**Upright glass door drinks fridge**

**Who needs it and why**
- Bars, small shops and homes that want cold cans and bottles on show without a fitted installation.
- Staff roll it into place, plug it in and fill it.

**Room and handling**
- Stands in a bay 720 mm wide and 720 mm deep, everything that sticks out included.
- Passes upright through a 2040 x 820 mm doorway.
- Under 100 kg empty.
- Must not tip when the door of the installed fridge is opened.

**Storage**
- At least 300 L usable.
- At least six levels for 375 mL cans (66 x 130 mm, 0.39 kg), each carrying 20 kg.
- Levels can be reset in steps of 25 mm or less.

**Cooling**
- Drinks at 2 °C in a 32 °C room.
- 1.6 kWh a day in a 25 °C room.
- No drain connection, and no melt water to empty.
- Refrigerant with a warming potential below 150.

**Door**
- Opens to 90 degrees with a wall 30 mm from the cabinet's side.
- Shuts itself from any angle.
- Opens with 70 N or less at the grip.
- Locks with a key.
- Takes 150 N at the grip without damage, both when locked and when fully open.

**Supply and standards**
- 220 to 240 V, 50 Hz, AS/NZS 3112 10 A plug.
- Safety to AS/NZS 60335.2.89.

**Volume and cost**
- 3,000 a year.
- Works cost US$520 or less; tooling US$90,000 or less in total.

**Maker**
- A mid-sized appliance firm with its own metalwork, foaming, refrigeration and assembly lines. Local suppliers offer casting, machining, pressing, moulding, extrusion, wire work, glass, plating, painting and catalogue parts.

# The design

**What the brief loads**

A level of 49 cans in staggered rows weighs 49 x 0.39 = 19.1 kg, so 20 kg is a full shelf. Seven such levels add 140 kg to the cabinet.

The door sees the hardest single load. A hand pulls about 570 mm from the hinge axis, so 150 N makes 86 N m at the hinge or the lock.

The energy target rules the walls and the glass. The liner has about 3.1 m² of wall. Through 37 mm of foam at 0.022 W/mK, the target's difference of 23 K lets in 0.022 x 3.1 x 23 / 0.037 = 42 W before the door is counted.

**Machinery below, cold coil above**

Machinery on top would keep the floor clear, but melt water can't run up to it. With the compressor below, water falls from the coil through a hose into a tray, where the hot discharge pipe dries it up. The heavy parts also sit low. This costs 320 mm under the insulated cabinet.

An upright evaporator behind the shelves would take at least 64 mm of depth, against 47 mm for a plain air duct. I lay it flat above the door opening, in the 76 mm between fan plate and ceiling. A fan draws air up behind the door and drives it through the coil and down the duct.

The room for drinks is 540 x 476 x 1360 mm, or 350 L. The body is 615 mm wide.

**Shell, foam and liner**

The outer skin is galvanised steel, 0.4 mm thick. The front must be steel for the door's magnets, and the foam stiffens the thin sheet once it bonds. The liner is white coated aluminium, 0.5 mm.

A vacuum-formed liner would have fewer seams, but it needs a large forming tool before the first cabinet. The tooling limit decides for folded sheet. Steel tapping plates in the foam back the screws that carry load or come out for service.

**Glass and frame**

A double unit is lighter and cheaper. Taking typical values of 1.4 W/m²K for double and 0.9 for triple low-E glass, the third pane saves 0.5 x 0.74 m² x 23 K = 8.5 W. I take triple glazing, with a 2 mm middle pane between two of 3 mm; the glass weighs 14.8 kg.

The frame is extruded aluminium, mitred on corner cleats. A PVC inner frame separates it from the cold air and holds the magnetic gasket. The grip is part of the left stile's extrusion, so it needs no screws or separate handle.

**A door that shuts itself**

Rising hinges would use the door's weight. To store the 3.5 J that I want by 90 degrees, a door of about 21 kg would rise 17 mm, and there are only 12 mm above it.

Instead, a 3.5 mm square spring-steel bar runs 1.4 m up the hinge stile. The fitter winds it on by 60 degrees. Its stiffness is about 1.2 N m per radian, which gives 1.3 N m with the door shut and 3.2 N m at 90 degrees. Shear stress there is 3,200 / (0.208 x 3.5³), about 360 MPa.

A 12 mm pin under the door meets the lower hinge at 90 degrees. It stands 33 mm from the axis, so 150 N at the grip becomes 2.6 kN. The pin, its plate and the lower hinge are therefore S355 steel, the last two 5 mm thick.

**Keeping the lock's cam straight**

A bought cam lock raises its cam 8 mm into a catch under the door. At the catch, 150 N at the grip becomes 192 N. Unsupported over 32 mm, the 16 x 2 mm cam would see 192 x 32 / 10.7 = 574 MPa and fold. I pass it through a 4 mm slot in the lower panel's top, whose front edge should back it after 0.8 mm and leave 11 mm free, at about 200 MPa. But 192 N bends the cam only about 0.5 mm there, so its root can reach 574 MPa first. A 4 mm cam would see 144 MPa unaided; cam and slot must grow, and the catch must move back 2 mm to clear the cam, before release.

**Shelves**

Six welded wire shelves and the floor make seven levels. Slotted rails give steps of 19 mm. A 6 mm cross bar carries about 56 N of a 20 kg load: 56 x 498 / 8 / 21.2 = 164 MPa with free ends, and under 7 mm of sag. The first cross bar lies behind lips on the front clips, so a shelf must be lifted before it comes out.

**Standing and rolling**

Four 63 mm swivel castors, each rated at 80 kg, share about 225 kg when full. When a front castor trails backwards, its contact lies 95 mm behind the cabinet's face. Two screw feet stand 42 mm ahead of that face, which moves the tipping line forward by 137 mm. They must be screwed down before use. A 30 x 20 x 2 mm tube carries them; 800 N on each foot gives about 150 MPa at the rivet nuts.

**Refrigerant circuit**

R600a meets the warming limit. It is flammable, so the charge is kept small, an estimated 70 g. Both coils use the same fins, hairpins and end plates, which saves tools and stock. The capillary has a 0.9 mm bore and is soldered to the suction pipe for about 1.6 m, most of it in the back wall. Joints made inside the foamed cabinet are crimped, because a torch has no place there; the others are brazed.

Room air enters from below through 28,000 mm² of slots in the deck, more than the fan's 16,300 mm² bore, so the lower panel needs no louvres.

Plain fans of this size draw 12 W each. With them a rough sum gives 1.65 to 1.85 kWh a day, over the 1.6 allowed. I take dearer ones with EC motors, which move the same air for about 5 W. The inside fan runs all day, and each watt of its heat costs the compressor about half a watt more, so it saves (7 + 3.5) x 24 = 252 Wh. The condenser's fan saves 7 W for about 10 hours, or 70 Wh. That leaves 1.33 to 1.53 kWh.

**Processes at 3,000 a year**

- Most sheet parts are laser cut and folded. This asks for one thickness per part, bend radii of one thickness and holes clear of bends.
- Some parts needed by the ten thousand earn tools: shelf clips and tapping plates are blanked, fins stamped, shelf rails roll formed.
- Frame, seals and breaker strips are extruded, with even walls and plain mitres.
- Trays and bushes are moulded, with draft.
- Compressor, fans, glass, lock, castors, feet, controller and other electrical units are bought. Their standard holes set the cut-outs.

**Order of assembly**

1. Join liner, breaker strips, buried lines and skins; pour the foam.
2. Hang the evaporator and crimp its joints.
3. Build the machine deck, screw it under the cabinet and add castors and feet.
4. Braze the last two lines through the rear opening; evacuate and charge.
5. Fit the fan plate with its drip tray, then duct, light, rails and shelves.
6. Fit the lower hinge and lower panel. Build the door round its torsion bar, hang it and wind the bar.
7. Fit header and rear grille, then test.

**Check against the brief**

- Bay: met, against 720 mm each way. 649 mm wide with castors turned out; 638 mm from grip to cord gland, about 674 mm with the cord's bend.
- Doorway: met, 1944 mm high over the screw heads and 649 mm wide, against 2040 x 820 mm.
- Mass: estimated 84 kg; to be weighed.
- Tipping: to be tested, feet down.
- Volume: met, 350 L, of which 322 L lie behind the shelves' front edge; 300 L are asked.
- Levels: met, seven. As first hung, the top shelf passes only 124 mm cans upright; for 130 mm cans it goes one slot lower.
- Shelf load: calculated; to be tested.
- Shelf step: met, 19 mm.
- 2 °C in a 32 °C room: to be tested.
- Energy: to be tested. The rough sum gives 1.33 to 1.53 kWh a day with the EC fans. Before release, a measured day must stay within 1.6 kWh.
- Melt water: to be tested.
- Refrigerant: met, a warming potential of about 3 against 150.
- Door beside a wall: met, though the stop at 90 degrees leaves no margin; the grip then stands 18.5 mm beyond the side.
- Self-closing: to be tested, since the bar must also overcome friction.
- Opening force: to be tested. Magnets of 30 N/m and the wound bar would need about 61 N.
- Key lock: met.
- 150 N locked: not met until the cam is thicker; then to be tested.
- 150 N at the stop: only the force is calculated. The stresses in pin, weld, key plate and hinge must be worked out; to be tested.
- Plug: met, AS/NZS 3112, 10 A. Supply: the units are listed at 230 V; their makers must confirm 220 to 240 V, 50 Hz. Safety standard: to be tested.
- Cost and tooling: not costed; quotes must be set against US$520 and US$90,000 before release. Folded sheet, shared coil parts and the extruded grip serve them.

Three other weak spots stay open. Nothing holds the door open for loading, because it must shut itself. The grip's mouth is only 16 mm wide. The foam is only 35.5 mm thick at the ceiling, and less at laps, backing plates and the two lines in the back wall. The grip must be tried by hand, and the thin foam checked for condensation outside.

design.py (build123d, millimetres) builds the pieces and their assembly, and ends with product, the parts list, where each made piece names the folder of its shop programs. Its other words: bodies: what moves as one, the first standing still; joins: how the copies of a body hold; joints: a tree, each at 0 in the pose drawn; holds_by: the pair that keeps a setting, or hand, or load; stops: copies that meet at the end of a range; cables: drawn only; order: each copy with the way it comes from, and how far; show: about six seconds of the product at work; along: threaded on before the wire is fixed; tube: a soft hose that may be pinched shut; flexes: a piece that bends as the hinge; in_place: wound, tied or threaded where it sits; carries: the load of its use; yearly: how many are made in a year; spec: the ratings, loads, sizes and flows of such a product; turn: leaves its place by turning. Part 1 of 4:

FILE: design.py
"""Upright glass door drinks fridge, 370 L. The cabinet's front face is y = 0, its middle x = 0."""
from math import atan, degrees

from build123d import *


# ---- Cabinet
W, D, H = 615, 560, 1940
KICK_Z, HEADER_Z = 308, 1758  # top of the lower panel, underside of the header
NOSE = 60  # header and lower panel stand this far before the cabinet
SKIN_T, COVER_T, LINER_T, BASE_T = 0.4, 0.6, 0.5, 1.2
LAP, SEAM, HEM = 20, 0.3, 5  # lapped flanges, butted edges, hemmed edges
TOP_Z, PAN_Z = H - COVER_T, 320
IN_W, FLOOR_Z, SOFFIT_Z = 540, 359, 1719  # the opening
WALL = 37  # insulation
IN_BACK, CEILING_Z = D - WALL, H - WALL
BREAKER_FACE, BREAKER_TAIL, BREAKER_T, LINER_FRONT = 7, 18, 1.5, 2
SILL_Z, LINTEL_Z = FLOOR_Z - BREAKER_FACE, SOFFIT_Z + BREAKER_FACE
FILL_AT, FILL_D = (0, 400), 25  # the foam's filling hole in the floor pan, taped over afterwards
TAP_PLATE_D, TAP_PLATE_T = 18, 1.5  # plates in the foam behind screws that carry load or come out for service
PILOT, CLEAR, M6_CLEAR = 3.2, 4.5, 6.6  # for 4.2 tapping screws and M4; for M6
SMALL_PILOT, SMALL_CLEAR = 2.2, 3.2  # for 2.9 tapping screws

# ---- Base, castors and feet
BASE_Z, BASE_HALF, BASE_FRONT, BASE_BACK, BASE_FLANGE = 87, 305.5, -58, D - SKIN_T, 30
DECK_Z, GRILLE_Z, BAFFLE_Z = BASE_Z + BASE_T, 128, PAN_Z - BASE_T - SEAM
WALL_YS, TOOL_HOLE, BOND_BEAD = (1.6, BASE_BACK - BASE_T - 0.6), 14, (540, 15)  # the flanged ends of the base's walls
FOOT_BAR, FOOT_BAR_W, FOOT_BAR_WALL, FOOT_BAR_R, FOOT_BAR_L = 20, 30, 2, 4, 606
SKIRT_Z = BASE_Z - FOOT_BAR - COVER_T  # lower edge of the body
CHANNEL_W, CHANNEL_T = 85, 2
CASTOR_X, CASTOR_YS, CASTOR_HOLES, CASTOR_PLATE_T = 268, (70, 505), 54, 2
WHEEL_D, WHEEL_W, TRAIL = 63, 28, 25
CASTOR_Z = BASE_Z - CHANNEL_T
FOOT_X, FOOT_Y, FOOT_LIFT, FOOT_THREAD, FOOT_PITCH, PAD_H, FOOT_H = 180, -42, 18, 8, 1.25, 16, 98
FOOT_SLOT, HOOK_H = 17, 8  # in the lower panel's bottom flange
CLINCH_HOLE, RIVET_NUT_D, RIVET_NUT_L = 8.7, 11, 15  # M6 clinch nuts, M8 rivet nuts
VENT_L, VENT_W = 60, 8

# ---- Door
DOOR_W, DOOR_H, DOOR_T, DOOR_BACK = 594, 1414, 38, -10
DOOR_Z = (FLOOR_Z + SOFFIT_Z) / 2
DOOR_BOTTOM, DOOR_TOP = DOOR_Z - DOOR_H / 2, DOOR_Z + DOOR_H / 2
FRAME_W, FRAME_STEP, FRAME_T, LIP_T = 48, 24, 1.5, 2
CHAMBER_W, INNER_D, INNER_T = 19, 6, 1.2
GASKET_U, GROOVE_W, GROOVE_MOUTH, GASKET_SQUEEZE = 16, 7, 4, 0.6
PLEAT_T, PLEAT_DEPTH, PLEAT_RISE = 0.6, 4.5, 1.25  # the gasket's bellows, in TPE of 65 Shore A
BOX_W = CHAMBER_W + 2 * FRAME_T
GRIP_OUT = 22
PANE_T, MID_PANE_T, PANE_GAP, SEAL_T, GLASS_EDGE, PACKER = 3, 2, 10.5, 2, 25, (30, 80)
CLEAT_LEG, CLEAT_PLAY, CLEAT_PILOT, CLEAT_SCREW_U, CLEAT_SCREW_Y = 55, 0.25, 3.3, 42, -31.5
CLEAT_YS = (FRAME_T + CLEAT_PLAY - DOOR_T, -INNER_D - FRAME_T - CLEAT_PLAY)
STRIP_W, STRIP_T, STRIP_Y, STRIP_PLAY = 9, 3, 6.3, 0.4  # magnet strip in the gasket
STRIP_SHORT = 0.4  # from its mitred ends to the welded corners; the 3 mm of gasket that each weld melts off are left out

# ---- Hinges and closer
AXIS_U, AXIS_V, OPEN = 11, -20, 90  # the axis from the door's edge and back; degrees to the stop
HINGE_X, HINGE_Y = DOOR_W / 2 - AXIS_U, DOOR_BACK + AXIS_V
JOURNAL_D, JOURNAL_L, HEX, HEX_L, SPIGOT_L = 10, 18, 14, 7.2, 11
SOCKET_L, FUNNEL_D, FUNNEL_L, DRIVE_SLOT, WASHER_T = 12, 8, 2, (1.6, 2.5), 2
BAR, BAR_SOCKET, BAR_PLAY = 3.5, 3.6, 0.8  # a longer bar only lifts the top journal
BUSH_D, BUSH_L, BUSH_FLANGE_D, BUSH_FLANGE_T = 13, 7, 19, 2
BAR_Z = DOOR_BOTTOM + JOURNAL_L - SOCKET_L
BAR_L = DOOR_H - 2 * (JOURNAL_L - SOCKET_L) + BUSH_FLANGE_T - BAR_PLAY
LOW_HINGE_T, TOP_HINGE_T, BACKING, BACKING_T, HINGE_BOLTS = 5, 4, (96, 24), 6, 70
LOW_HINGE_Z, TOP_HINGE_Z, TOP_HINGE_X0 = PAN_Z - BASE_T - LOW_HINGE_T, DOOR_TOP + 4, 205
KEY_T, KEY_XS, POST_T, HINGE_SHIFT = 5, (-17.5, -36), 3, 1.5  # the top hinge shifts this far each way to square the door
STOP, PIN_D, PIN_SPIGOT = Vector(-28, 18), 12, (8, 4.5)  # the stop pin from the axis, with the door shut
PIN_L = DOOR_BOTTOM - KEY_T - LOW_HINGE_Z

# ---- Lock, controller and door sensor
LOCK_X, LOCK_Z, LOCK_D, LOCK_FLATS, LOCK_L = -160, 287, 19, 16, 18  # standard cam lock hole, 19 with 16 flats
CAM_L, CAM_T, CATCH_W, CATCH_T, CATCH_Y = 40, 2, 65, 2, -39
CAM_SLOT, CAM_PLAY = (60, 4), 0.8  # in the lower panel's top; the play lies before the cam
CONTROL_Z, CUTOUT, BEZEL, DISPLAY, CONTROL_L = 248, (71, 29), (78, 38), (44, 22), 62  # standard controller cut-out, 71 x 29
SENSOR_X, SENSOR_Y, SENSOR_D, ANGLE_X, ANGLE_T = 75, -25, 10, 170, 1.5
SLEEVE_Z, SLEEVE_D, SLEEVE_WALL, SLEEVE_OUT = 1870, 10, 1.5, 3

# ---- Shelves and light
SHELF_W, SHELF_D, SHELF_Y, SHELF_Z, SHELF_LIP = 510, 435, 38, 600, 24
SLOT_PITCH, SHELF_SLOTS = 19, (0, 9, 18, 27, 36, 51)
ROD_D, WIRE_D, LIP_D, WIRES, WIRE_PITCH, CROSS_BARS = 6, 3, 5, 33, 15, 3
FRAME_R, WIRE_R, SET_DOWN = 12, 4.5, 0.04  # welding sinks the wires into the bars by SET_DOWN
RAIL_YS, RAIL_Z, RAIL_L, RAIL_H, RAIL_WEB, RAIL_W, RAIL_T = (93, 440), 520, 1140, 8, 18, 47, 1.5
SLOT_W, SLOT_H, SLOT_DROP, CLIP_T, SHELF_LIFT = 2, 12, 7, 1.5, 7  # a slot's lower edge lies SLOT_DROP under its shelf
LIGHT_Y, LIGHT_Z, LIGHT_L, DIFFUSER, DIFFUSER_T, DIFFUSER_W = 46, 423, 1270, (8, 12), 1.5, 46
DRINKS, DRINK_Y, CAN_D, BOTTLE_D, BOTTLE_H = 8, 80, 65, 61, 228
CAN_H, SMALL_CAN_H = 130, 115  # the top shelf's small cans lift out upright; for tall ones it hangs a slot lower
STOCK = ["Brown bottle", "Gold can", "Yellow can", "Silver can", "Purple can", "Amber bottle", "Red can"]  # from the floor up

# ---- Air ducts and trays
DUCT_Y, DUCT_W, DUCT_Z, DUCT_T, DUCT_BRIM = 476, 480, 476, 0.7, 27
PLATE_Z, PLATE_T, PLATE_HALF, BLANK_Y = 1827, 1, 268, 259.5
FAN_D, FAN_BORE, FAN_T, FAN_HOLES, GUARD_T, INSIDE_FAN_Y = 172, 144, 38, 162, 1.6, 150  # standard 172 x 150 x 38 fan
TRAY_T, TRAY_DRAFT, BOSS_D = 2, 3, 8.4
DRIP, DRIP_FALL, DRIP_BOSSES = (532, 237, 20), 4, [(x, y) for x in (-250, 250) for y in (-100, 70)]
WATER, WATER_BOSSES = (160, 175, 42), [(-25, -50), (-25, 5)]
DRAIN, HOSE_D, HOSE_BORE, HOSE_Z, DRAIN_L = (100, 486), 14, 10, 96, 18  # the hose dips into the water tray: a trap
HOSE_L = PLATE_Z - 3 - HOSE_Z
GROMMET, GROMMET_T, SIGNAL_WAY, MAINS_WAY, HARNESS_D = (70, 50), 3, (125, 503), (89, 505), 8
WIRE_HOLE, WIRE_BORE = 13, 10  # for standard open grommets

# ---- Refrigeration
COIL_L, COIL_X, COLUMNS, TUBE_PITCH, TUBE_D, TUBE_WALL, TUBE_OUT = 380, -35, 6, 32, 9.5, 0.7, 25  # 3/8 inch tube
FIN_T, TUBE_HOLE, FIN_PITCH = 0.15, 9.6, 3.5  # 7 fins an inch
END_T, END_HALF, END_TOP, END_FLANGE, SHROUD_D = 1, 108, 35, 23, 35
EVAP_Y, EVAP_Z, COND_Y, COND_Z = 372, CEILING_Z - END_TOP, 227, DECK_Z + END_HALF
PIPE_D, PIPE_WALL, PIPE_R, SOCKET = 6.35, 0.6, 15, 8  # 1/4 inch tube, brazed SOCKET deep
BEND_D, BORE, COUPLING_L = 8, 6.5, 20  # return bends and couplings fit into the hairpins and over the pipes
CAPILLARY_D, CAPILLARY_WALL, CAPILLARY_R, COIL_R, COIL_TURNS, COIL_PITCH = 2, 0.55, 8, 15, 10.25, 4
COMPRESSOR_X, COMPRESSOR_Y, MOUNTS, MOUNT_H = -105, 450, (165, 101.6), 22  # standard foot pattern, 6.5 x 4 inch
DISCHARGE, SUCTION, PROCESS = Vector(25, 425, 190), Vector(25, 465, 230), Vector(-215, 450, 230)  # mouths of its stubs
DRIER_X, DRIER_Y, DRIER_L, ACCUMULATOR_Y, ACCUMULATOR_D, ACCUMULATOR_L = 265, 292, 100, 322, 30, 120
CRIMPED, STUB_FLAT, STUB_L = 0.05, 12, 50  # the sealant film in a crimped socket
LOOP_Z, LOOP_XS, LOOP_YS, DAMPER_D, POST_H = DECK_Z + 8, (75, 125, 185), (500, 365), 12, 12
RISER_X, RISER_Y, INLET_X, CONNECTOR_Y, LAGGING, ELBOW = 235, 541, 212, 486, (18, 6), (70, 498)
CAPILLARY_Y = RISER_Y - (PIPE_D + CAPILLARY_D) / 2
PORT_X, PORT_U, PORT_V = COIL_X + COIL_L / 2 + TUBE_OUT - SOCKET, (COLUMNS - 1) * TUBE_PITCH / 2, TUBE_PITCH / 2
PIPE_END_X, LINE_Z = PORT_X + COUPLING_L - SOCKET, EVAP_Z + PORT_V

# ---- Electrical box, behind the lower panel
BOX_X, BOX_Y, BOX_L, BOX_IN, BOX_H, BOX_T = -120, 70, 190, 50, 40, 0.8
BLOCK_X, SUPPLY_X, EARTH_XS = -170, -90, (-192, -206)
CORD_WAY, MAINS_CROSS, SIGNAL_CROSS = (-268, 110), (-268, 298), (215, 298)  # x and z of the grommets in the air baffle
MAINS_OVER, SIGNAL_OVER, LIGHT_WAY = (-256, 1858), (220, 1858), (250, 60)  # of those in the coil baffle; x and y of the one in the fan plate

UP, DOWN, LEFT, RIGHT, FRONT, BACK = (0, 0, 1), (0, 0, -1), (-1, 0, 0), (1, 0, 0), (0, -1, 0), (0, 1, 0)
FLOOR = (Align.CENTER, Align.CENTER, Align.MIN)
SIDES = (-1, 1)


def at(x, y, z, head):
    """The place of a fastener whose head looks the given way."""
    return Plane((x, y, z), z_dir=head).location


def route(start, *moves):
    """Corners of a pipe; each move such as ("x", 75) runs along one axis to that coordinate."""
    points = [Vector(start)]
    for axis, to in moves:
        points.append(Vector(*[to if a == axis else c for a, c in zip("xyz", points[-1])]))
    return points


# ---- Where the pieces stand
SIDE_AT = {s: Pos(s * W / 2, 0, SKIRT_Z) for s in SIDES}
LINER_SIDE_AT = {s: Pos(s * IN_W / 2, 0, FLOOR_Z) for s in SIDES}
TOP_AT, PAN_AT, BACK_AT, LINER_AT = Pos(0, 0, TOP_Z), Pos(0, 0, PAN_Z), Pos(0, D - SKIN_T, PAN_Z), Pos(0, 0, FLOOR_Z)
HEADER_AT, KICK_AT, BASE_AT, GRILLE_AT = Pos(0, 0, HEADER_Z), Pos(0, 0, SKIRT_Z), Pos(0, 0, BASE_Z), Pos(0, D, GRILLE_Z)
ANGLES = [Pos(s * ANGLE_X, 0, HEADER_Z + COVER_T) for s in SIDES]
CHANNELS = [Pos(0, y, BASE_Z) for y in CASTOR_YS]
CASTORS = [Pos(s * CASTOR_X, y, 0) for y in CASTOR_YS for s in SIDES]
FEET = [Pos(s * FOOT_X, FOOT_Y, FOOT_LIFT) for s in SIDES]
DUCT_AT, PLATE_AT, GROMMET_AT = Pos(0, DUCT_Y, DUCT_Z), Pos(0, INSIDE_FAN_Y, PLATE_Z), Pos(107, 494, FLOOR_Z)
DRIP_AT, WATER_AT, BLANK_AT = Pos(0, 378.5, PLATE_Z), Pos(125, 432.5, DECK_Z), Pos(0, BLANK_Y, PLATE_Z)
BOX_AT, BLOCK_AT, SUPPLY_AT, *EARTHS = (Pos(x, BOX_Y, DECK_Z) * Rot(0, 0, 90) for x in (BOX_X, BLOCK_X, SUPPLY_X, *EARTH_XS))
EVAP_AT, COND_AT = Pos(COIL_X, EVAP_Y, EVAP_Z), Pos(COIL_X, COND_Y, COND_Z) * Rot(-90, 0, 0)
SHROUD_AT = COND_AT * Pos(0, 0, END_TOP)
FANS = [PLATE_AT, SHROUD_AT * Pos(0, 0, SHROUD_D)]
GUARDS = [PLATE_AT * Pos(0, 0, -PLATE_T - GUARD_T), FANS[1] * Pos(0, 0, FAN_T)]
COMPRESSOR_AT = Pos(COMPRESSOR_X, COMPRESSOR_Y, DECK_Z)
MOUNTS_AT = [COMPRESSOR_AT * p for p in GridLocations(*MOUNTS, 2, 2)]
BAFFLE_AT, FOOT_BAR_AT = Pos(0, COND_Y - TUBE_PITCH, DECK_Z), Pos(0, FOOT_Y, BASE_Z - FOOT_BAR / 2) * Rot(0, 90, 0)
GLAND_AT, PLATE_EARTH = at(-245, BASE_BACK - BASE_T, CORD_WAY[1], FRONT), Pos(-160, 200, PLATE_Z)
WIRE_WAYS = [*[at(x, BAFFLE_AT.position.Y - COVER_T / 2, z, BACK) for x, z in (CORD_WAY, MAINS_CROSS, SIGNAL_CROSS)],
             *[at(x, BLANK_Y - PLATE_T / 2, z, BACK) for x, z in (MAINS_OVER, SIGNAL_OVER)], Pos(*LIGHT_WAY, PLATE_Z - PLATE_T / 2)]
BEADS = [Pos(s * (BASE_HALF + W / 2 - SKIN_T) / 2, D / 2, BASE_Z + 5) for s in SIDES]
BOND_AT = at(-100, COVER_T - NOSE, 200, BACK)  # earths the lower panel
PROBE_AT = at(130, 100, PLATE_Z - PLATE_T, DOWN) * Rot(0, 0, 180)
SLEEVE_AT, SENSOR_AT = at(SENSOR_X, 0, SLEEVE_Z, BACK), Pos(SENSOR_X, SENSOR_Y, HEADER_Z)
LOCK_AT = Pos(LOCK_X, -NOSE, LOCK_Z) * Rot(90, 0, 0)
CONTROL_AT = Pos(0, -NOSE, CONTROL_Z) * Rot(90, 0, 0)
LIGHT_AT = Pos(IN_W / 2, LIGHT_Y, LIGHT_Z) * Rot(0, 0, 180)
RAILS = [Pos(s * IN_W / 2, y, RAIL_Z) * Rot(0, 0, 90 + s * 90) for s in SIDES for y in RAIL_YS]
SHELVES = [Pos(0, SHELF_Y, SHELF_Z + k * SLOT_PITCH) for k in SHELF_SLOTS]
CLIPS, REAR_CLIPS = ([rail * Pos(RAIL_H, 0, shelf.position.Z - RAIL_Z) for rail in RAILS[i::2] for shelf in SHELVES] for i in (0, 1))
SLOT_ZS = [SHELF_Z - RAIL_Z - SLOT_DROP + SLOT_H / 2 + k * SLOT_PITCH for k in range(-2, 55)]
ROD_FRONT, ROD_BACK, ROD_X = LIP_D / 2 + WIRE_R + 1, SHELF_D - ROD_D / 2, (SHELF_W - ROD_D) / 2
WIRE_XS = [(i - (WIRES - 1) / 2) * WIRE_PITCH for i in range(WIRES)]
FIRST_BAR = RAIL_YS[0] - SHELF_Y + ROD_D / 2 + 2  # it lies behind the lips of the front clips, so the shelf can't slide out
BAR_YS = [FIRST_BAR + (ROD_BACK - FIRST_BAR) * i / CROSS_BARS for i in range(CROSS_BARS)]
SHELF_RUN = route((0, ROD_BACK, ROD_D / 2), ("x", ROD_X), ("y", ROD_FRONT), ("x", -ROD_X), ("y", ROD_BACK), ("x", -0.1))  # butt welded
WIRE_RUN = route((0, SHELF_D, ROD_D + WIRE_D / 2 - SET_DOWN), ("y", LIP_D / 2), ("z", SHELF_LIP - LIP_D))
CROSS_L, LIP_L = SHELF_W - 2 * ROD_D, WIRES * WIRE_PITCH
DOOR_AT = Pos(0, DOOR_BACK, DOOR_Z)
LOW_HINGE_AT, TOP_HINGE_AT = Pos(HINGE_X, HINGE_Y, LOW_HINGE_Z), Pos(HINGE_X, HINGE_Y, TOP_HINGE_Z)
KEY_AT, CATCH_AT = Pos(HINGE_X, HINGE_Y, DOOR_BOTTOM), Pos(LOCK_X, CATCH_Y, DOOR_BOTTOM)
PIN_AT, POST_AT = KEY_AT * Pos(STOP.X, STOP.Y, -KEY_T), Pos(290, 3, DECK_Z)
BACKINGS = [Pos(288, 65, PAN_Z + SKIN_T) * Rot(0, 0, 90), Pos(253, SKIN_T, 1790) * Rot(-90, 0, 0)]


def around(centre, width, height):
    """Places of the left, top, right and bottom length of a mitred frame; their x points inward."""
    return [centre * Rot(0, 90 * i, 0) * Pos(-(height if i % 2 else width) / 2, 0, 0) for i in range(4)]


BREAKERS = around(Pos(0, 0, DOOR_Z), IN_W, SOFFIT_Z - FLOOR_Z)
FRAME = around(DOOR_AT, DOOR_W, DOOR_H)
CORNERS = [place * Pos(0, 0, -(DOOR_W if i % 2 else DOOR_H) / 2) for i, place in enumerate(FRAME)]  # from bottom left
GLASS_Y = FRAME_T + LIP_T + SEAL_T + 2 * PANE_T + MID_PANE_T + 2 * PANE_GAP - DOOR_T
PACKERS = [FRAME[i] * Pos((BOX_W + GLASS_EDGE) / 2, GLASS_Y - PACKER[0] / 2, z - PACKER[1] / 2) for i, z in ((0, 600), (2, 600), (3, -190), (3, 190))]

# ---- Coils: hairpins join the two rows of a column, return bends join the columns
COLUMN_US = [i * TUBE_PITCH - PORT_U for i in range(COLUMNS)]
TUBES = [(u, s * PORT_V) for u in COLUMN_US for s in SIDES]
COILS = [EVAP_AT, COND_AT]
HAIRPINS = [coil * Pos(COIL_L / 2 + TUBE_OUT, u, 0) * Rot(90, 0, 180) for coil in COILS for u in COLUMN_US]
RETURNS = [coil * Pos(PORT_X - COIL_X, u + PORT_V, PORT_V * s * (-1) ** i) for coil, s in zip(COILS, SIDES) for i, u in enumerate(COLUMN_US[:-1])]
PORTS = [coil * at(PORT_X - COIL_X, u, -s * PORT_V, RIGHT) for coil, s in zip(COILS, SIDES) for u in (-PORT_U, PORT_U)]
END_PLATES = [coil * Rot(0, 0, a) * Pos(COIL_L / 2, 0, 0) for coil in COILS for a in (0, 180)]
HAIRPIN_LEG, RETURN_LEG = COIL_L + TUBE_OUT + 5, 14

# ---- Pipe runs, in the direction of flow
DISCHARGE_RUN = route(DISCHARGE - (SOCKET, 0, 0), ("x", LOOP_XS[0]), ("z", LOOP_Z), ("y", LOOP_YS[0]), ("x", LOOP_XS[1]), ("y", LOOP_YS[1]), ("x", LOOP_XS[2]),
                      ("z", COND_Z + PORT_U), ("x", 230), ("y", COND_Y - PORT_V), ("x", PIPE_END_X))
LIQUID_RUN = route((PIPE_END_X, COND_Y - PORT_V, COND_Z - PORT_U), ("x", DRIER_X), ("y", DRIER_Y + SOCKET))
CAPILLARY_IN = route((DRIER_X, DRIER_Y + DRIER_L - SOCKET, COND_Z - PORT_U), ("y", CAPILLARY_Y - COIL_R))
CAPILLARY_OUT = route(CAPILLARY_IN[1] + (-COIL_R, COIL_R, COIL_TURNS * COIL_PITCH), ("x", RISER_X), ("z", LINE_Z - 44), ("x", INLET_X), ("z", LINE_Z),
                      ("y", CONNECTOR_Y - SOCKET))  # soldered to the suction pipe for 1.6 m: the heat exchanger, which lies in the back wall's foam
INLET_RUN = route((INLET_X, CONNECTOR_Y, LINE_Z), ("y", EVAP_Y + PORT_U), ("x", PIPE_END_X))
OUTLET_RUN = route((PIPE_END_X, EVAP_Y - PORT_U, LINE_Z), ("x", RISER_X), ("y", ACCUMULATOR_Y + SOCKET))  # from the upper row: liquid stays in the coil
SUCTION_RUN = route((RISER_X, ACCUMULATOR_Y + ACCUMULATOR_L - SOCKET, LINE_Z), ("y", RISER_Y), ("z", SUCTION.Z), ("x", ELBOW[0]), ("y", ELBOW[1] + COUPLING_L / 2 - SOCKET))

ELBOW_RUN = route((ELBOW[0], ELBOW[1] - COUPLING_L / 2 + SOCKET, SUCTION.Z), ("y", SUCTION.Y), ("x", SUCTION.X - SOCKET))
COUPLINGS = PORTS + [at(ELBOW[0], ELBOW[1] - COUPLING_L / 2, SUCTION.Z, BACK)]
ACCUMULATOR_AT = at(RISER_X, ACCUMULATOR_Y, LINE_Z, BACK)  # level, over the drip tray: it holds 20 mL beneath its outlet

LAGGINGS = [at(x, IN_BACK, LINE_Z, FRONT) for x in (INLET_X, RISER_X)]  # from the wall to over the drip tray
DAMPERS = [at((a + b) / 2, y, LOOP_Z, RIGHT) for a, b, y in zip(LOOP_XS, LOOP_XS[1:], LOOP_YS)]  # they raise the pipe's first mode to 70 Hz
STUB_AT = Pos(PROCESS + (SOCKET, 0, 0)) * Rot(0, -90, 0)

# ---- Fasteners: each list places the screws and their holes
FLANGE_X = W / 2 - LAP / 2
SEAM_SCREWS = [at(s * FLANGE_X, D, z, BACK) for s in SIDES for z in (400, 1130, 1860)]  # these and the back screws hold the shell only until the foam has set
BACK_SCREWS = [at(s * 150, D - SKIN_T, z, BACK) for s in SIDES for z in (PAN_Z + 11, TOP_Z - 11)]
SKIRT_SCREWS = [at(s * FLANGE_X, D, 112, BACK) for s in SIDES]
GRILLE_SCREWS = [at(s * FLANGE_X, D + COVER_T, z, BACK) for s in SIDES for z in (150, 300)]
BASE_SCREWS = [at(s * 289, y, PAN_Z - BASE_T, DOWN) for s in SIDES for y in (140, 330, CASTOR_YS[1])]
ANGLE_SCREWS = [a * at(0, -ANGLE_T, 25, FRONT) for a in ANGLES]
SOFFIT_SCREWS = [a * at(0, -30, -COVER_T, DOWN) for a in ANGLES]
HEADER_SCREWS = [at(x, 12, H, UP) for x in (-240, 0, 240)]
SILL_SCREWS = [at(x, -COVER_T, PAN_Z + 10, FRONT) for x in (-230, 0, 230)]
FOOT_BAR_SCREWS = [at(x, FOOT_Y, DECK_Z, UP) for x in (-270, 0, 270)]
BAFFLE_SCREWS = [BAFFLE_AT * Pos(x, -17, COVER_T) for x in (-250, 0, 250)]
RAIL_SCREWS = [r * at(RAIL_T, (-1) ** i * 17.5, z, RIGHT) for r in RAILS for i, z in enumerate((15, 385, 755, RAIL_L - 15))]
LIGHT_SCREWS = [LIGHT_AT * at(DIFFUSER_T, (-1) ** i * 17, z, RIGHT) for i, z in enumerate((20, 430, 840, LIGHT_L - 20))]
DUCT_SCREWS = [at(s * (IN_W - LAP) / 2, IN_BACK - DUCT_T, z, FRONT) for s in SIDES for z in (500, 1100, 1700)]
BULKHEAD_SCREWS = [at(s * 180, WALL + PLATE_T, PLATE_Z - 12, BACK) for s in SIDES]
EAR_SCREWS = [at(s * (IN_W - LAP) / 2, IN_BACK - PLATE_T, PLATE_Z - 12, FRONT) for s in SIDES]
BLANK_SCREWS = [BLANK_AT * at(x, -12, -PLATE_T, DOWN) for x in (-240, 0, 240)]
PROBE_SCREWS = [PROBE_AT * Pos(0, 0, 1)]
END_HOLE_X = 13
EVAP_SCREWS = [p * at(END_HOLE_X, s * 97, END_TOP - END_T, DOWN) for p in END_PLATES[:2] for s in SIDES]
SHROUD_SCREWS = [p * at(END_HOLE_X, s * 50, END_TOP + COVER_T, UP) for p in END_PLATES[2:] for s in SIDES]
COND_SCREWS = [at(COIL_X + s * (COIL_L / 2 + END_HOLE_X), COND_Y + v * PORT_V, BASE_Z, DOWN) for s in SIDES for v in SIDES]
DRIP_SCREWS = [DRIP_AT * at(x, y, -PLATE_T, DOWN) for x, y in DRIP_BOSSES]
WATER_SCREWS = [WATER_AT * at(x, y, -BASE_T, DOWN) for x, y in WATER_BOSSES]
COVER_NUTS = [BOX_AT * Pos(s * (BOX_IN / 2 + 9), s * 60, BOX_T) for s in SIDES]
BLOCK_NUTS, SUPPLY_NUTS = [BLOCK_AT * Pos(s * 18, 0, 2) for s in SIDES], [SUPPLY_AT * Pos(0, s * 46, 2) for s in SIDES]
BOX_STUDS = [Pos(p.position.X, p.position.Y, BASE_Z) for p in COVER_NUTS + BLOCK_NUTS + SUPPLY_NUTS]
FAN_SCREWS = [g * at(s * FAN_HOLES / 2, 0, z, way) for g, z, way in zip(GUARDS, (0, GUARD_T), (DOWN, UP)) for s in SIDES]
FAN_NUTS = [p * at(0, 0, -GUARD_T - FAN_T - t, DOWN) for p, t in zip(FAN_SCREWS, (PLATE_T, PLATE_T, COVER_T, COVER_T))]
CASTOR_BOLTS = [c * p * at(0, 0, CASTOR_Z - CASTOR_PLATE_T, DOWN) for c in CASTORS for p in GridLocations(CASTOR_HOLES, CASTOR_HOLES, 2, 2)]
CASTOR_NUTS, FOOT_NUTS = ([Pos(p.position.X, p.position.Y, z) for p in places] for places, z in ((CASTOR_BOLTS, DECK_Z), (FEET, BASE_Z - FOOT_BAR)))
LOW_BOLTS = [BACKINGS[0] * at(s * HINGE_BOLTS / 2, 0, LOW_HINGE_Z - PAN_Z - SKIN_T - POST_T * (s < 0), DOWN) for s in SIDES]
POST_BOLT = POST_AT * at(0, 17, -BASE_T, DOWN)
TOP_BOLTS = [BACKINGS[1] * at(s * HINGE_BOLTS / 2, 0, -SKIN_T - TOP_HINGE_T, DOWN) for s in SIDES]
CLEAT_HOLES = [at(0, CLEAT_SCREW_Y, CLEAT_SCREW_U, LEFT), at(CLEAT_SCREW_U, CLEAT_SCREW_Y, 0, DOWN)]
CLEAT_SCREWS = [c * p for c in CORNERS for p in CLEAT_HOLES][:-2] + [CORNERS[3] * CLEAT_HOLES[1]]  # the key plate's screws hold the last leg
KEY_SCREWS = [KEY_AT * at(x, 0, -KEY_T, DOWN) for x in KEY_XS]
CATCH_SCREWS = [CATCH_AT * at(s * 22, 13, -CATCH_T, DOWN) for s in SIDES]
TAPPED = {  # the sheets that have tapping plates: (screws, what lies between head and plate)
    **{f"{name} liner": [(RAIL_SCREWS[8 * i:8 * i + 8], RAIL_T + LINER_T), (DUCT_SCREWS[3 * i:3 * i + 3], DUCT_T + 2 * LINER_T), (EAR_SCREWS[i:i + 1], PLATE_T + 2 * LINER_T),
                         (LIGHT_SCREWS * i, DIFFUSER_T + LINER_T)] for i, name in enumerate(("Left", "Right"))},
    "Liner": [(EVAP_SCREWS, END_T + LINER_T), (BULKHEAD_SCREWS, PLATE_T + LINER_T)],
    "Floor pan": [(BASE_SCREWS, BASE_T + SKIN_T), (SILL_SCREWS, COVER_T + SKIN_T)],
    "Top panel": [(HEADER_SCREWS, COVER_T + SKIN_T), (ANGLE_SCREWS, ANGLE_T + SKIN_T)]}
TAP_PLATES = [(sheet, p * at(0, 0, -grip, DOWN)) for sheet, lists in TAPPED.items() for screws, grip in lists for p in screws]
PIVOTS = [at(HINGE_X, HINGE_Y, DOOR_BOTTOM, DOWN), at(HINGE_X, HINGE_Y, DOOR_TOP, UP)]

# Holes drilled in the door's lengths and the foot bar: (places, diameter, depth)
STILE_HOLES = [(CLEAT_SCREWS, CLEAR, 3)]
RAIL_HOLES = [(CLEAT_SCREWS, CLEAR, 3), (CATCH_SCREWS, PILOT, 5), (KEY_SCREWS, M6_CLEAR, 8), (PIVOTS[:1], JOURNAL_D + 0.5, 3), (PIVOTS[1:], BUSH_D + 0.5, 3)]
FOOT_BAR_HOLES = [(FOOT_BAR_SCREWS, PILOT, FOOT_BAR + 4), ([p * Pos(0, 0, FOOT_BAR) for p in FOOT_NUTS], RIVET_NUT_D, FOOT_BAR + 6)]


# ---- Features that many pieces share
def fold(plane, points, t, start, end):
    """Adds bent sheet, inside radius t, from start to end along the plane's axis. The metal lies left of the points."""
    face = [Vector(p) for p in points]
    left = [(b - a).normalized().rotate(Axis.Z, 90) for a, b in zip(face, face[1:])]
    other = [p + (a + b) * t / (1 + a.dot(b)) for p, a, b in zip(face, left[:1] + left, left + left[-1:])]
    bends = [(p, q) if a.cross(b).Z > 0 else (q, p) for p, q, a, b in zip(face[1:], other[1:], left, left[1:])]
    with BuildSketch() as section:
        Polygon(*face, *other[::-1], align=None)
        for corners, radius in zip(zip(*bends), (2 * t, t)):
            fillet([v for v in section.vertices() if Vector(v) in corners], radius)
    way = Vector(*map(abs, plane.z_dir))
    extrude(Pos(way * start) * (plane * section.sketch), end - start, dir=way)


def hat(half, height, brim, t):
    """The outer face of a top-hat section whose brims lie on y = 0."""
    return [(half + brim, t), (half, t), (half, height), (-half, height), (-half, t), (-half - brim, t)]


def holes(places, d, origin=Pos(), reach=7):
    """Cuts a hole at each place of the product in the piece that stands at origin."""
    with Locations([origin.inverse() * p for p in places]):
        Cylinder(d / 2, 2 * reach, mode=Mode.SUBTRACT)


def patch(x, y, mode=Mode.ADD):
    """Adds or cuts a rectangle between two pairs of coordinates."""
    with Locations((sum(x) / 2, sum(y) / 2)):
        Rectangle(abs(x[1] - x[0]), abs(y[1] - y[0]), mode=mode)


def block(x, y, z, mode=Mode.ADD):
    """Adds or cuts a block between three pairs of coordinates."""
    with Locations((sum(x) / 2, sum(y) / 2, sum(z) / 2)):
        Box(*[abs(b - a) for a, b in (x, y, z)], mode=mode)


def turned(*profile):
    """Adds a body of revolution about z from its (radius, z) corners."""
    with BuildSketch() as section:
        Polygon(*profile, align=None)
    revolve(Plane.XZ * section.sketch, Axis.Z)


def mitred(section, length, drilled=(), origin=Pos()):
    """A length of a profile along z, with both ends cut at 45 degrees; length holds at x = 0."""
    with BuildPart() as piece:
        extrude(section, length / 2 + BREAKER_TAIL, dir=UP, both=True)
        for s in SIDES:
            split(bisect_by=Plane((0, 0, s * length / 2), z_dir=(1, 0, s)), keep=Keep.BOTTOM)
        for places, d, depth in drilled:
            holes(places, d, origin, depth)
    return piece.part


def swept(edges, d, wall=0):
    """Round wire or tube along a chain of edges."""
    path = Wire(edges)
    with BuildPart() as piece:
        with BuildSketch(Plane(path @ 0, z_dir=path % 0)):
            Circle(d / 2)
            if wall:
                Circle(d / 2 - wall, mode=Mode.SUBTRACT)
        sweep(path=path)
    return piece.part


def pipe(run):
    """Copper pipe along a run, whose start is its origin."""
    return swept(FilletPolyline([p - run[0] for p in run], radius=PIPE_R).edges(), PIPE_D, PIPE_WALL)


def u_tube(leg, d, wall):
    """A U whose mouths lie at x = 0, one tube pitch apart."""
    with BuildLine() as path:
        Line((0, -PORT_V), (leg, -PORT_V))
        ThreePointArc((leg, -PORT_V), (leg + PORT_V, 0), (leg, PORT_V))
        Line((leg, PORT_V), (0, PORT_V))
    return swept(path.edges(), d, wall)


def tube(d, bore, length, z=0):
    with BuildPart() as piece:
        with BuildSketch(Plane.XY.offset(z)):
            Circle(d / 2)
            if bore:
                Circle(bore / 2, mode=Mode.SUBTRACT)
        extrude(amount=length)
    return piece.part


def floor_opening(origin, reach=2):
    """Cuts the opening for the pipe grommet."""
    with BuildSketch(origin.inverse() * GROMMET_AT * Pos(0, 0, reach)) as opening:
        RectangleRounded(*GROMMET, 12)
    extrude(opening.sketch, PAN_Z - FLOOR_Z - 2 * reach, mode=Mode.SUBTRACT)


# ---- Cabinet
def make_side(side):
    t = SKIN_T
    with BuildPart() as panel:
        fold(Plane.XY, [(LAP, D), (0, D), (0, 2 * t)], t, 2 * t, TOP_Z - SKIRT_Z)
        with BuildSketch(Plane.XZ.offset(-2 * t)):  # hands grip this hem along the bottom edge when the fridge is moved
            with Locations((2 * t, 2 * t)):
                Circle(2 * t)
                Circle(t, mode=Mode.SUBTRACT)
            patch((0, 4 * t), (2 * t, HEM), Mode.SUBTRACT)
            patch((3 * t, 4 * t), (2 * t, HEM))
        extrude(amount=HEM + 2 * t - D)
        face = (W - IN_W) / 2 - BREAKER_FACE  # the gasket's magnets hold on this flange
        fold(Plane.XY, [(0, LAP), (0, 0), (face, 0)], SKIN_T, SILL_Z + SEAM - SKIRT_Z, LINTEL_Z - SEAM - SKIRT_Z)
        if side > 0:
            mirror(about=Plane.YZ, mode=Mode.REPLACE)
        holes(SEAM_SCREWS + SKIRT_SCREWS + GRILLE_SCREWS, CLEAR, SIDE_AT[side])
    return panel.part


def make_top():
    half, back = W / 2 - SKIN_T, D - 2 * SKIN_T
    with BuildPart() as panel:
        fold(Plane.YZ, [(back, -LAP), (back, 0), (0, 0), (0, LINTEL_Z - TOP_Z)], SKIN_T, 2 * SKIN_T - half, half - 2 * SKIN_T)
        fold(Plane.XZ, [(half, -LAP), (half, 0), (-half, 0), (-half, -LAP)], SKIN_T, 2 * SKIN_T, back - 2 * SKIN_T)
        holes(BACK_SCREWS + HEADER_SCREWS + ANGLE_SCREWS, PILOT, TOP_AT)
        holes(TOP_BOLTS, M6_CLEAR, TOP_AT)
        holes([SLEEVE_AT], SLEEVE_D + 0.2, TOP_AT)
    return panel.part


def make_floor_pan():
    half, back = W / 2 - SKIN_T, D - 2 * SKIN_T
    with BuildPart() as pan:
        fold(Plane.YZ, [(0, SILL_Z - PAN_Z), (0, 0), (back, 0), (back, LAP)], SKIN_T, 2 * SKIN_T - half, half - 2 * SKIN_T)
        fold(Plane.XZ, [(-half, LAP), (-half, 0), (half, 0), (half, LAP)], SKIN_T, 2 * SKIN_T, back - 2 * SKIN_T)
        holes(BACK_SCREWS + BASE_SCREWS + SILL_SCREWS, PILOT, PAN_AT)
        holes(LOW_BOLTS, M6_CLEAR, PAN_AT, 12)
        holes([Pos(*FILL_AT)], FILL_D)
        block((RISER_X - 6, RISER_X + 6), (RISER_Y - 9, D), (0, LAP), Mode.SUBTRACT)  # the lines leave the wall here; taped for foaming
        floor_opening(PAN_AT)
    return pan.part


def make_back():
    with BuildPart() as panel:
        block((3 * SKIN_T - W / 2, W / 2 - 3 * SKIN_T), (-SKIN_T, 0), (0, TOP_Z - PAN_Z))
        holes(SEAM_SCREWS, PILOT, BACK_AT)
        holes(BACK_SCREWS, CLEAR, BACK_AT)
    return panel.part


def make_liner():
    """Soffit, bulkhead, ceiling, back and floor in one strip."""
    soffit, ceiling, half = SOFFIT_Z - FLOOR_Z, CEILING_Z - FLOOR_Z, IN_W / 2 - LINER_T
    with BuildPart() as liner:
        fold(Plane.YZ, [(LINER_FRONT, soffit), (WALL, soffit), (WALL, ceiling), (IN_BACK, ceiling), (IN_BACK, 0), (LINER_FRONT, 0)], LINER_T, -half, half)
        holes(EVAP_SCREWS + DUCT_SCREWS + BULKHEAD_SCREWS + EAR_SCREWS, PILOT, LINER_AT)
        for place, d in zip(LAGGINGS, (CAPILLARY_D, PIPE_D)):
            holes([place], round(d + 3), LINER_AT)
        holes([SLEEVE_AT], SLEEVE_D + 0.2, LINER_AT, WALL + 2)
        floor_opening(LINER_AT)
    return liner.part


def make_liner_side(side):
    """A lid whose flanges lap the liner from outside."""
    t, soffit, ceiling = LINER_T, SOFFIT_Z - FLOOR_Z, CEILING_Z - FLOOR_Z
    with BuildPart() as panel:
        fold(Plane.XZ, [(LAP, ceiling + 2 * t), (-t, ceiling + 2 * t), (-t, -2 * t), (LAP, -2 * t)], t, WALL, IN_BACK)
        fold(Plane.XY, [(LAP, IN_BACK + 2 * t), (-t, IN_BACK + 2 * t), (-t, WALL)], t, 0, ceiling)
        fold(Plane.XY, [(-t, IN_BACK), (-t, WALL - 2 * t), (LAP, WALL - 2 * t)], t, soffit + 3, ceiling)
        block((-t, 0), (LINER_FRONT, WALL), (0, soffit))
        if side > 0:
            mirror(about=Plane.YZ, mode=Mode.REPLACE)
        holes(RAIL_SCREWS + LIGHT_SCREWS + DUCT_SCREWS + EAR_SCREWS, PILOT, LINER_SIDE_AT[side])
    return panel.part


def breaker_section():
    with BuildSketch() as section:
        Polygon((BREAKER_T, 0), (BREAKER_T, LAP), (0, LAP), (0, LINER_FRONT), (-BREAKER_TAIL, LINER_FRONT), (-BREAKER_TAIL, SKIN_T),
                (-BREAKER_FACE, SKIN_T), (-BREAKER_FACE, 0), align=None)
    return section.sketch


def make_breaker(length):
    return mitred(breaker_section(), length)


def make_backing_plate():
    with BuildPart() as plate:
        with BuildSketch():
            RectangleRounded(*BACKING, 3)
            with GridLocations(HINGE_BOLTS, 0, 2, 1):
                Circle(3, mode=Mode.SUBTRACT)  # M6
        extrude(amount=BACKING_T)
    return plate.part


def make_tapping_plate():
    return tube(TAP_PLATE_D, PILOT, TAP_PLATE_T)


def make_insulation():
    """Rigid polyurethane foam that fills the room between shell and liner in one shot."""
    half, inner, tail, soffit = W / 2 - SKIN_T, IN_W / 2 + LINER_T, IN_W / 2 + BREAKER_TAIL, SOFFIT_Z - FLOOR_Z
    with BuildPart() as foam:
        block((-half, half), (SKIN_T, D - 2 * SKIN_T), (PAN_Z + SKIN_T - FLOOR_Z, TOP_Z - SKIN_T - FLOOR_Z))
        fillet(foam.edges(), 3)
        block((-inner, inner), (0, WALL), (-LINER_T, soffit + LINER_T), Mode.SUBTRACT)
        block((-inner, inner), (WALL - LINER_T, IN_BACK + LINER_T), (-LINER_T, CEILING_Z - FLOOR_Z + LINER_T), Mode.SUBTRACT)
        block((-tail, tail), (0, LINER_FRONT), (-BREAKER_TAIL, soffit + BREAKER_TAIL), Mode.SUBTRACT)
        with Locations([LINER_AT.inverse() * p for p in BACKINGS]):
            Box(*BACKING, BACKING_T, align=FLOOR, mode=Mode.SUBTRACT)
        holes([SLEEVE_AT], SLEEVE_D, LINER_AT, WALL + 2)
        floor_opening(LINER_AT)
    return foam.part


def make_cable_sleeve():
    return tube(SLEEVE_D, SLEEVE_D - 2 * SLEEVE_WALL, WALL + 2 * SLEEVE_OUT, -SLEEVE_OUT)

def make_grommet():
    with BuildPart() as grommet:
        with BuildSketch():
            RectangleRounded(GROMMET[0] + 2 * GROMMET_T, GROMMET[1] + 2 * GROMMET_T, 12 + GROMMET_T)
        extrude(amount=GROMMET_T)
        with BuildSketch():
            RectangleRounded(*GROMMET, 12)
            offset(amount=-GROMMET_T, mode=Mode.SUBTRACT)
        extrude(amount=PAN_Z - FLOOR_Z - GROMMET_T)
        for place, d in (DRAIN, HOSE_D), (SIGNAL_WAY, HARNESS_D), (MAINS_WAY, HARNESS_D):
            holes([Pos(*place, FLOOR_Z + GROMMET_T)], 0.97 * d, GROMMET_AT, GROMMET_T)  # it grips what passes
    return grommet.part


def cover(height, section):
    """A front cover: its side section, and a return along each side, butted flush to the side panel."""
    t = COVER_T
    fold(Plane.YZ, section, t, 2 * t - W / 2, W / 2 - 2 * t)
    fold(Plane.XY, [(-W / 2, t), (-W / 2, -NOSE), (W / 2, -NOSE), (W / 2, t)], t, 2 * t, height - 2 * t)

def make_header():
    height = H - HEADER_Z
    with BuildPart() as header:
        cover(height, [(22, height), (-NOSE, height), (-NOSE, 0), (0, 0)])
        block((TOP_HINGE_X0 - 3, W / 2 - 2 * COVER_T), (-10, 0), (0, COVER_T), Mode.SUBTRACT)  # clears the hinge
        block((HINGE_X - 5 - HINGE_SHIFT, HINGE_X + 5 + HINGE_SHIFT), (HINGE_Y - 6, 0), (0, COVER_T), Mode.SUBTRACT)  # keeps the journal down
        holes(HEADER_SCREWS + SOFFIT_SCREWS, CLEAR, HEADER_AT)
        holes([SENSOR_AT], SENSOR_D + 0.2, HEADER_AT)
    return header.part


def make_header_angle():
    with BuildPart() as angle:
        fold(Plane.YZ, [(-40, 0), (0, 0), (0, 35)], ANGLE_T, -12, 12)
        holes(ANGLE_SCREWS, CLEAR, ANGLES[0])
        holes(SOFFIT_SCREWS, PILOT, ANGLES[0])
    return angle.part


def lock_section(play=0):
    with BuildSketch() as section:
        Circle((LOCK_D + play) / 2)
        Rectangle(LOCK_FLATS + play, 2 * LOCK_D, mode=Mode.INTERSECT)
    return section.sketch


def make_lower_panel():
    """Its foot hooks behind the foot bar. With the door open and the three sill screws out, it drops and comes forward off the feet."""
    t, height, lip, hook = COVER_T, KICK_Z - SKIRT_Z, PAN_Z + 16 - SKIRT_Z, FOOT_Y + FOOT_BAR_W / 2 + 1.5
    with BuildPart() as panel:
        cover(height, [(-t, lip), (-t, height), (-NOSE, height), (-NOSE, 0), (hook, 0), (hook, HOOK_H)])
        block((HINGE_X - 44, W / 2 - 2 * t), (-2 * t, 0), (height - t, lip), Mode.SUBTRACT)  # clears the hinge
        with BuildSketch(KICK_AT.inverse() * LOCK_AT):
            add(lock_section(0.3))
        with BuildSketch(KICK_AT.inverse() * CONTROL_AT):
            Rectangle(*CUTOUT)
        extrude(amount=-t, mode=Mode.SUBTRACT)
        with BuildSketch(Pos(LOCK_X + 14, LOCK_L - NOSE - CAM_PLAY + CAM_SLOT[1] / 2, height)):
            SlotOverall(*CAM_SLOT)  # the cam rises through it, and leans on its front edge when the locked door is pulled
        extrude(amount=-t, mode=Mode.SUBTRACT)
        with BuildSketch(), Locations([(s * FOOT_X, FOOT_Y + LAP / 2) for s in SIDES]):
            SlotCenterToCenter(LAP, FOOT_SLOT, rotation=90)  # open to the rear
        extrude(amount=HOOK_H, mode=Mode.SUBTRACT)
        holes(SILL_SCREWS, CLEAR, KICK_AT)
    return panel.part


def make_base():
    """The machine deck; its walls carry the cabinet, and their flanged ends are its corner posts."""
    t, half, height, (front, back) = BASE_T, BASE_HALF, PAN_Z - BASE_Z, WALL_YS
    with BuildPart() as base:
        fold(Plane.YZ, [(BASE_BACK - t, height - t), (BASE_BACK - t, t), (BASE_FRONT, t)], t, 2 * t - half, half - 2 * t)
        fold(Plane.XZ, [(BASE_FLANGE - half, height), (-half, height), (-half, 0), (half, 0), (half, height), (half - BASE_FLANGE, height)],
             t, BASE_FRONT, back - 2 * t)
        block((-half, half), (BASE_FRONT, front + 2 * t), (80, height), Mode.SUBTRACT)  # the walls run on low behind the lower panel
        for s, (y, way, z) in [(s, end) for s in SIDES for end in ((front, 1, 83), (back, -1, 10))]:
            corner = [(s * half, y + way * LAP), (s * half, y), (s * (half - LAP), y)]
            fold(Plane.XY, corner[::-s * way], t, z, height - 11)
        with BuildSketch():  # the condenser's air comes in from below
            with Locations((0, 141)), GridLocations(14, 0, 33, 1):
                SlotOverall(VENT_L, VENT_W, rotation=90)
            with GridLocations(14, 0, 33, 1):
                SlotOverall(VENT_L - 10, VENT_W, rotation=90)
        extrude(amount=t, mode=Mode.SUBTRACT)
        with Locations([(0, y, height / 2) for y in (165, 400)]):
            Box(W, 180, 130, mode=Mode.SUBTRACT)  # windows lighten the walls
        block((25 - half, half - 25), (D - LAP, D), (48, height - 16), Mode.SUBTRACT)  # service opening behind the grille
        holes(FOOT_NUTS, RIVET_NUT_D, BASE_AT, 30)
        holes(CASTOR_NUTS, CLINCH_HOLE, BASE_AT)
        holes([p * Pos(0, 0, height) for p in BASE_SCREWS], TOOL_HOLE, BASE_AT)  # for the driver of the base screws
        holes(BASE_SCREWS + COND_SCREWS + WATER_SCREWS + FOOT_BAR_SCREWS, CLEAR, BASE_AT)
        holes(SKIRT_SCREWS + GRILLE_SCREWS + BAFFLE_SCREWS, PILOT, BASE_AT)
        holes(LOW_BOLTS + [POST_BOLT], M6_CLEAR, BASE_AT, 12)
        holes(MOUNTS_AT, 6, BASE_AT)
        holes(EARTHS + BOX_STUDS, 4, BASE_AT)
        holes([GLAND_AT], 16.2, BASE_AT)
    return base.part


def make_castor_channel():
    with BuildPart() as channel:
        fold(Plane.YZ, [(CHANNEL_W / 2, -LAP), (CHANNEL_W / 2, 0), (-CHANNEL_W / 2, 0), (-CHANNEL_W / 2, -LAP)], CHANNEL_T, 1 - BASE_HALF, BASE_HALF - 1)
        holes(CASTOR_BOLTS, M6_CLEAR, CHANNELS[0])
    return channel.part


def make_foot_bar():
    """Carries the feet's load out to the walls of the base: 150 MPa at the rivet nuts with 800 N on a foot."""
    with BuildPart() as bar:
        with BuildSketch():
            RectangleRounded(FOOT_BAR, FOOT_BAR_W, FOOT_BAR_R)
            offset(amount=-FOOT_BAR_WALL, mode=Mode.SUBTRACT)
        extrude(amount=FOOT_BAR_L / 2, both=True)
        for places, d, depth in FOOT_BAR_HOLES:
            holes(places, d, FOOT_BAR_AT, depth)
    return bar.part


def make_air_baffle():
    """Keeps the condenser's warm air from returning to its inlet."""
    half, height = BASE_HALF - 2 * BASE_T, BAFFLE_Z - DECK_Z
    with BuildPart() as baffle:
        fold(Plane.YZ, [(-24, 0), (0, 0), (0, height), (-10, height)], COVER_T, -half, half)
        with Locations((COIL_X, 0, END_HALF)):
            Box(COIL_L, 2 * COVER_T, COLUMNS * TUBE_PITCH, mode=Mode.SUBTRACT)
        holes(BAFFLE_SCREWS, CLEAR, BAFFLE_AT)
        holes(WIRE_WAYS, WIRE_HOLE, BAFFLE_AT, 1)
    return baffle.part


def make_grille():
    height = PAN_Z - GRILLE_Z
    with BuildPart() as grille:
        with BuildSketch(Plane.XZ):
            patch((2 - W / 2, W / 2 - 2), (0, height))
            with Locations((0, 120)), GridLocations(VENT_L + 10, 16, 8, 7):
                SlotOverall(VENT_L, VENT_W, mode=Mode.SUBTRACT)
        extrude(amount=-COVER_T)
        holes(GRILLE_SCREWS, CLEAR, GRILLE_AT)
    return grille.part


def make_terminal_cover():
    with BuildPart() as lid:
        fold(Plane.XZ, hat(BOX_IN / 2 + BOX_T, BOX_H, 14, BOX_T), BOX_T, -BOX_L / 2, BOX_L / 2)
        holes(COVER_NUTS, CLEAR, BOX_AT)
    return lid.part


# ---- Inside
def make_duct():
    t, half, depth = DUCT_T, DUCT_W / 2, IN_BACK - DUCT_Y
    with BuildPart() as duct:
        fold(Plane.XY, [(x, depth - y) for x, y in hat(half, depth, DUCT_BRIM, t)][::-1], t, 0, PLATE_Z - DUCT_Z - 1)
        for s in SIDES:  # clears the fan plate's ears
            block((s * (half - t), s * IN_W / 2), (depth - 2 * t, depth), (PLATE_Z - DUCT_Z - LAP - 2, PLATE_Z), Mode.SUBTRACT)
        with BuildSketch(Plane.XZ), Locations((0, 660)), GridLocations(VENT_L + 30, 170, 5, 7):
            SlotOverall(VENT_L, VENT_W)
        extrude(amount=-t, mode=Mode.SUBTRACT)
        holes(DUCT_SCREWS, CLEAR, DUCT_AT)
    return duct.part


def make_fan_plate():
    """Flanged all round, so that the drip tray keeps its fall; two ears close the corners beside the duct."""
    t, half, ear = PLATE_T, PLATE_HALF - 2 * PLATE_T, DUCT_W / 2 + 1
    front, duct, back = (y - INSIDE_FAN_Y for y in (WALL, DUCT_Y - SEAM, IN_BACK))
    with BuildPart() as plate:
        fold(Plane.YZ, [(back, -LAP), (back, 0), (front, 0), (front, -LAP)], t, -half, half)
        fold(Plane.XZ, [(PLATE_HALF, -LAP), (PLATE_HALF, 0), (-PLATE_HALF, 0), (-PLATE_HALF, -LAP)], t, front + 2 * t, back - 2 * t)
        block((-ear, ear), (duct - 2 * t, back), (-LAP, 0), Mode.SUBTRACT)
        fold(Plane.YZ, [(duct, -LAP), (duct, 0), (duct - LAP, 0)], t, 2 * t - ear, ear - 2 * t)
        holes([Pos()], FAN_BORE)
        holes(BULKHEAD_SCREWS + EAR_SCREWS + DRIP_SCREWS + FAN_SCREWS, CLEAR, PLATE_AT)
        holes(BLANK_SCREWS, SMALL_CLEAR, PLATE_AT)
        holes(PROBE_SCREWS, SMALL_PILOT, PLATE_AT)
        holes([PLATE_EARTH], 4, PLATE_AT)
        holes(WIRE_WAYS, WIRE_HOLE, PLATE_AT, 1)
    return plate.part


def make_coil_baffle():
    """Stands across the fan plate and leaves the air no way but through the evaporator."""
    height = CEILING_Z - PLATE_Z - 0.5
    with BuildPart() as baffle:
        fold(Plane.YZ, [(-LAP, 0), (0, 0), (0, height)], PLATE_T, -PLATE_HALF, PLATE_HALF)
        block((COIL_X - COIL_L / 2, COIL_X + COIL_L / 2), (-PLATE_T, 0), (DRIP[2], height), Mode.SUBTRACT)
        holes(BLANK_SCREWS, SMALL_PILOT, BLANK_AT)
        holes(WIRE_WAYS, WIRE_HOLE, BLANK_AT, 1)
    return baffle.part


def tub(size, fall, inset):
    """A drafted tub whose floor falls toward the back."""
    length, width, height = size
    with BuildPart() as body:
        with BuildSketch(Plane.XY.offset(height)):
            RectangleRounded(length - 2 * inset, width - 2 * inset, 10 - inset)
        extrude(amount=-height - 1, taper=TRAY_DRAFT)
        split(bisect_by=Plane(Pos(0, width / 2, inset) * Rot(-degrees(atan(fall / width)), 0, 0)))
        fillet(body.faces().sort_by(Axis.Z)[0].edges(), 3 - inset)
    return body.part


def make_tray(size, bosses, fall=0, posts=()):
    with BuildPart() as tray:
        add(tub(size, fall, 0))
        add(tub(size, fall, TRAY_T), mode=Mode.SUBTRACT)
        with Locations(bosses):
            Cone(BOSS_D / 2, BOSS_D / 2 - 0.3, 15, align=FLOOR)
        roots = [e for e in tray.edges(Select.NEW) if e.center().Z > TRAY_T + fall * (0.5 - e.center().Y / size[1]) - 0.5]
        fillet(roots, TRAY_T / 2)
        for post in posts:
            with Locations(post):
                Cone(2, 1.8, POST_H, align=FLOOR)
        with Locations(bosses):  # blind, so that they can't leak
            Cone(PILOT / 2 + 0.1, PILOT / 2 - 0.05, 13, align=FLOOR, mode=Mode.SUBTRACT)
        if fall:
            with Locations(DRIP_AT.inverse() * Pos(*DRAIN, PLATE_Z - DRAIN_L)):
                Cone(HOSE_BORE / 2, HOSE_BORE / 2 + 0.4, DRAIN_L + 1, align=FLOOR)
            add(drain_bore(), mode=Mode.SUBTRACT)
    return tray.part


def drain_bore():
    return DRIP_AT.inverse() * Pos(*DRAIN, PLATE_Z - DRAIN_L) * Solid.make_cone(3.4, 3.8, DRAIN_L + 3)


def make_drip_tray():
    return make_tray(DRIP, DRIP_BOSSES, DRIP_FALL)


def make_water_tray():
    """Two pairs of posts grip the rubber dampers of the warming loop."""
    centres = [p.position - WATER_AT.position for p in DAMPERS]
    return make_tray(WATER, WATER_BOSSES, posts=[(c.X, c.Y + s * (DAMPER_D / 2 + 1.5)) for c in centres for s in SIDES])
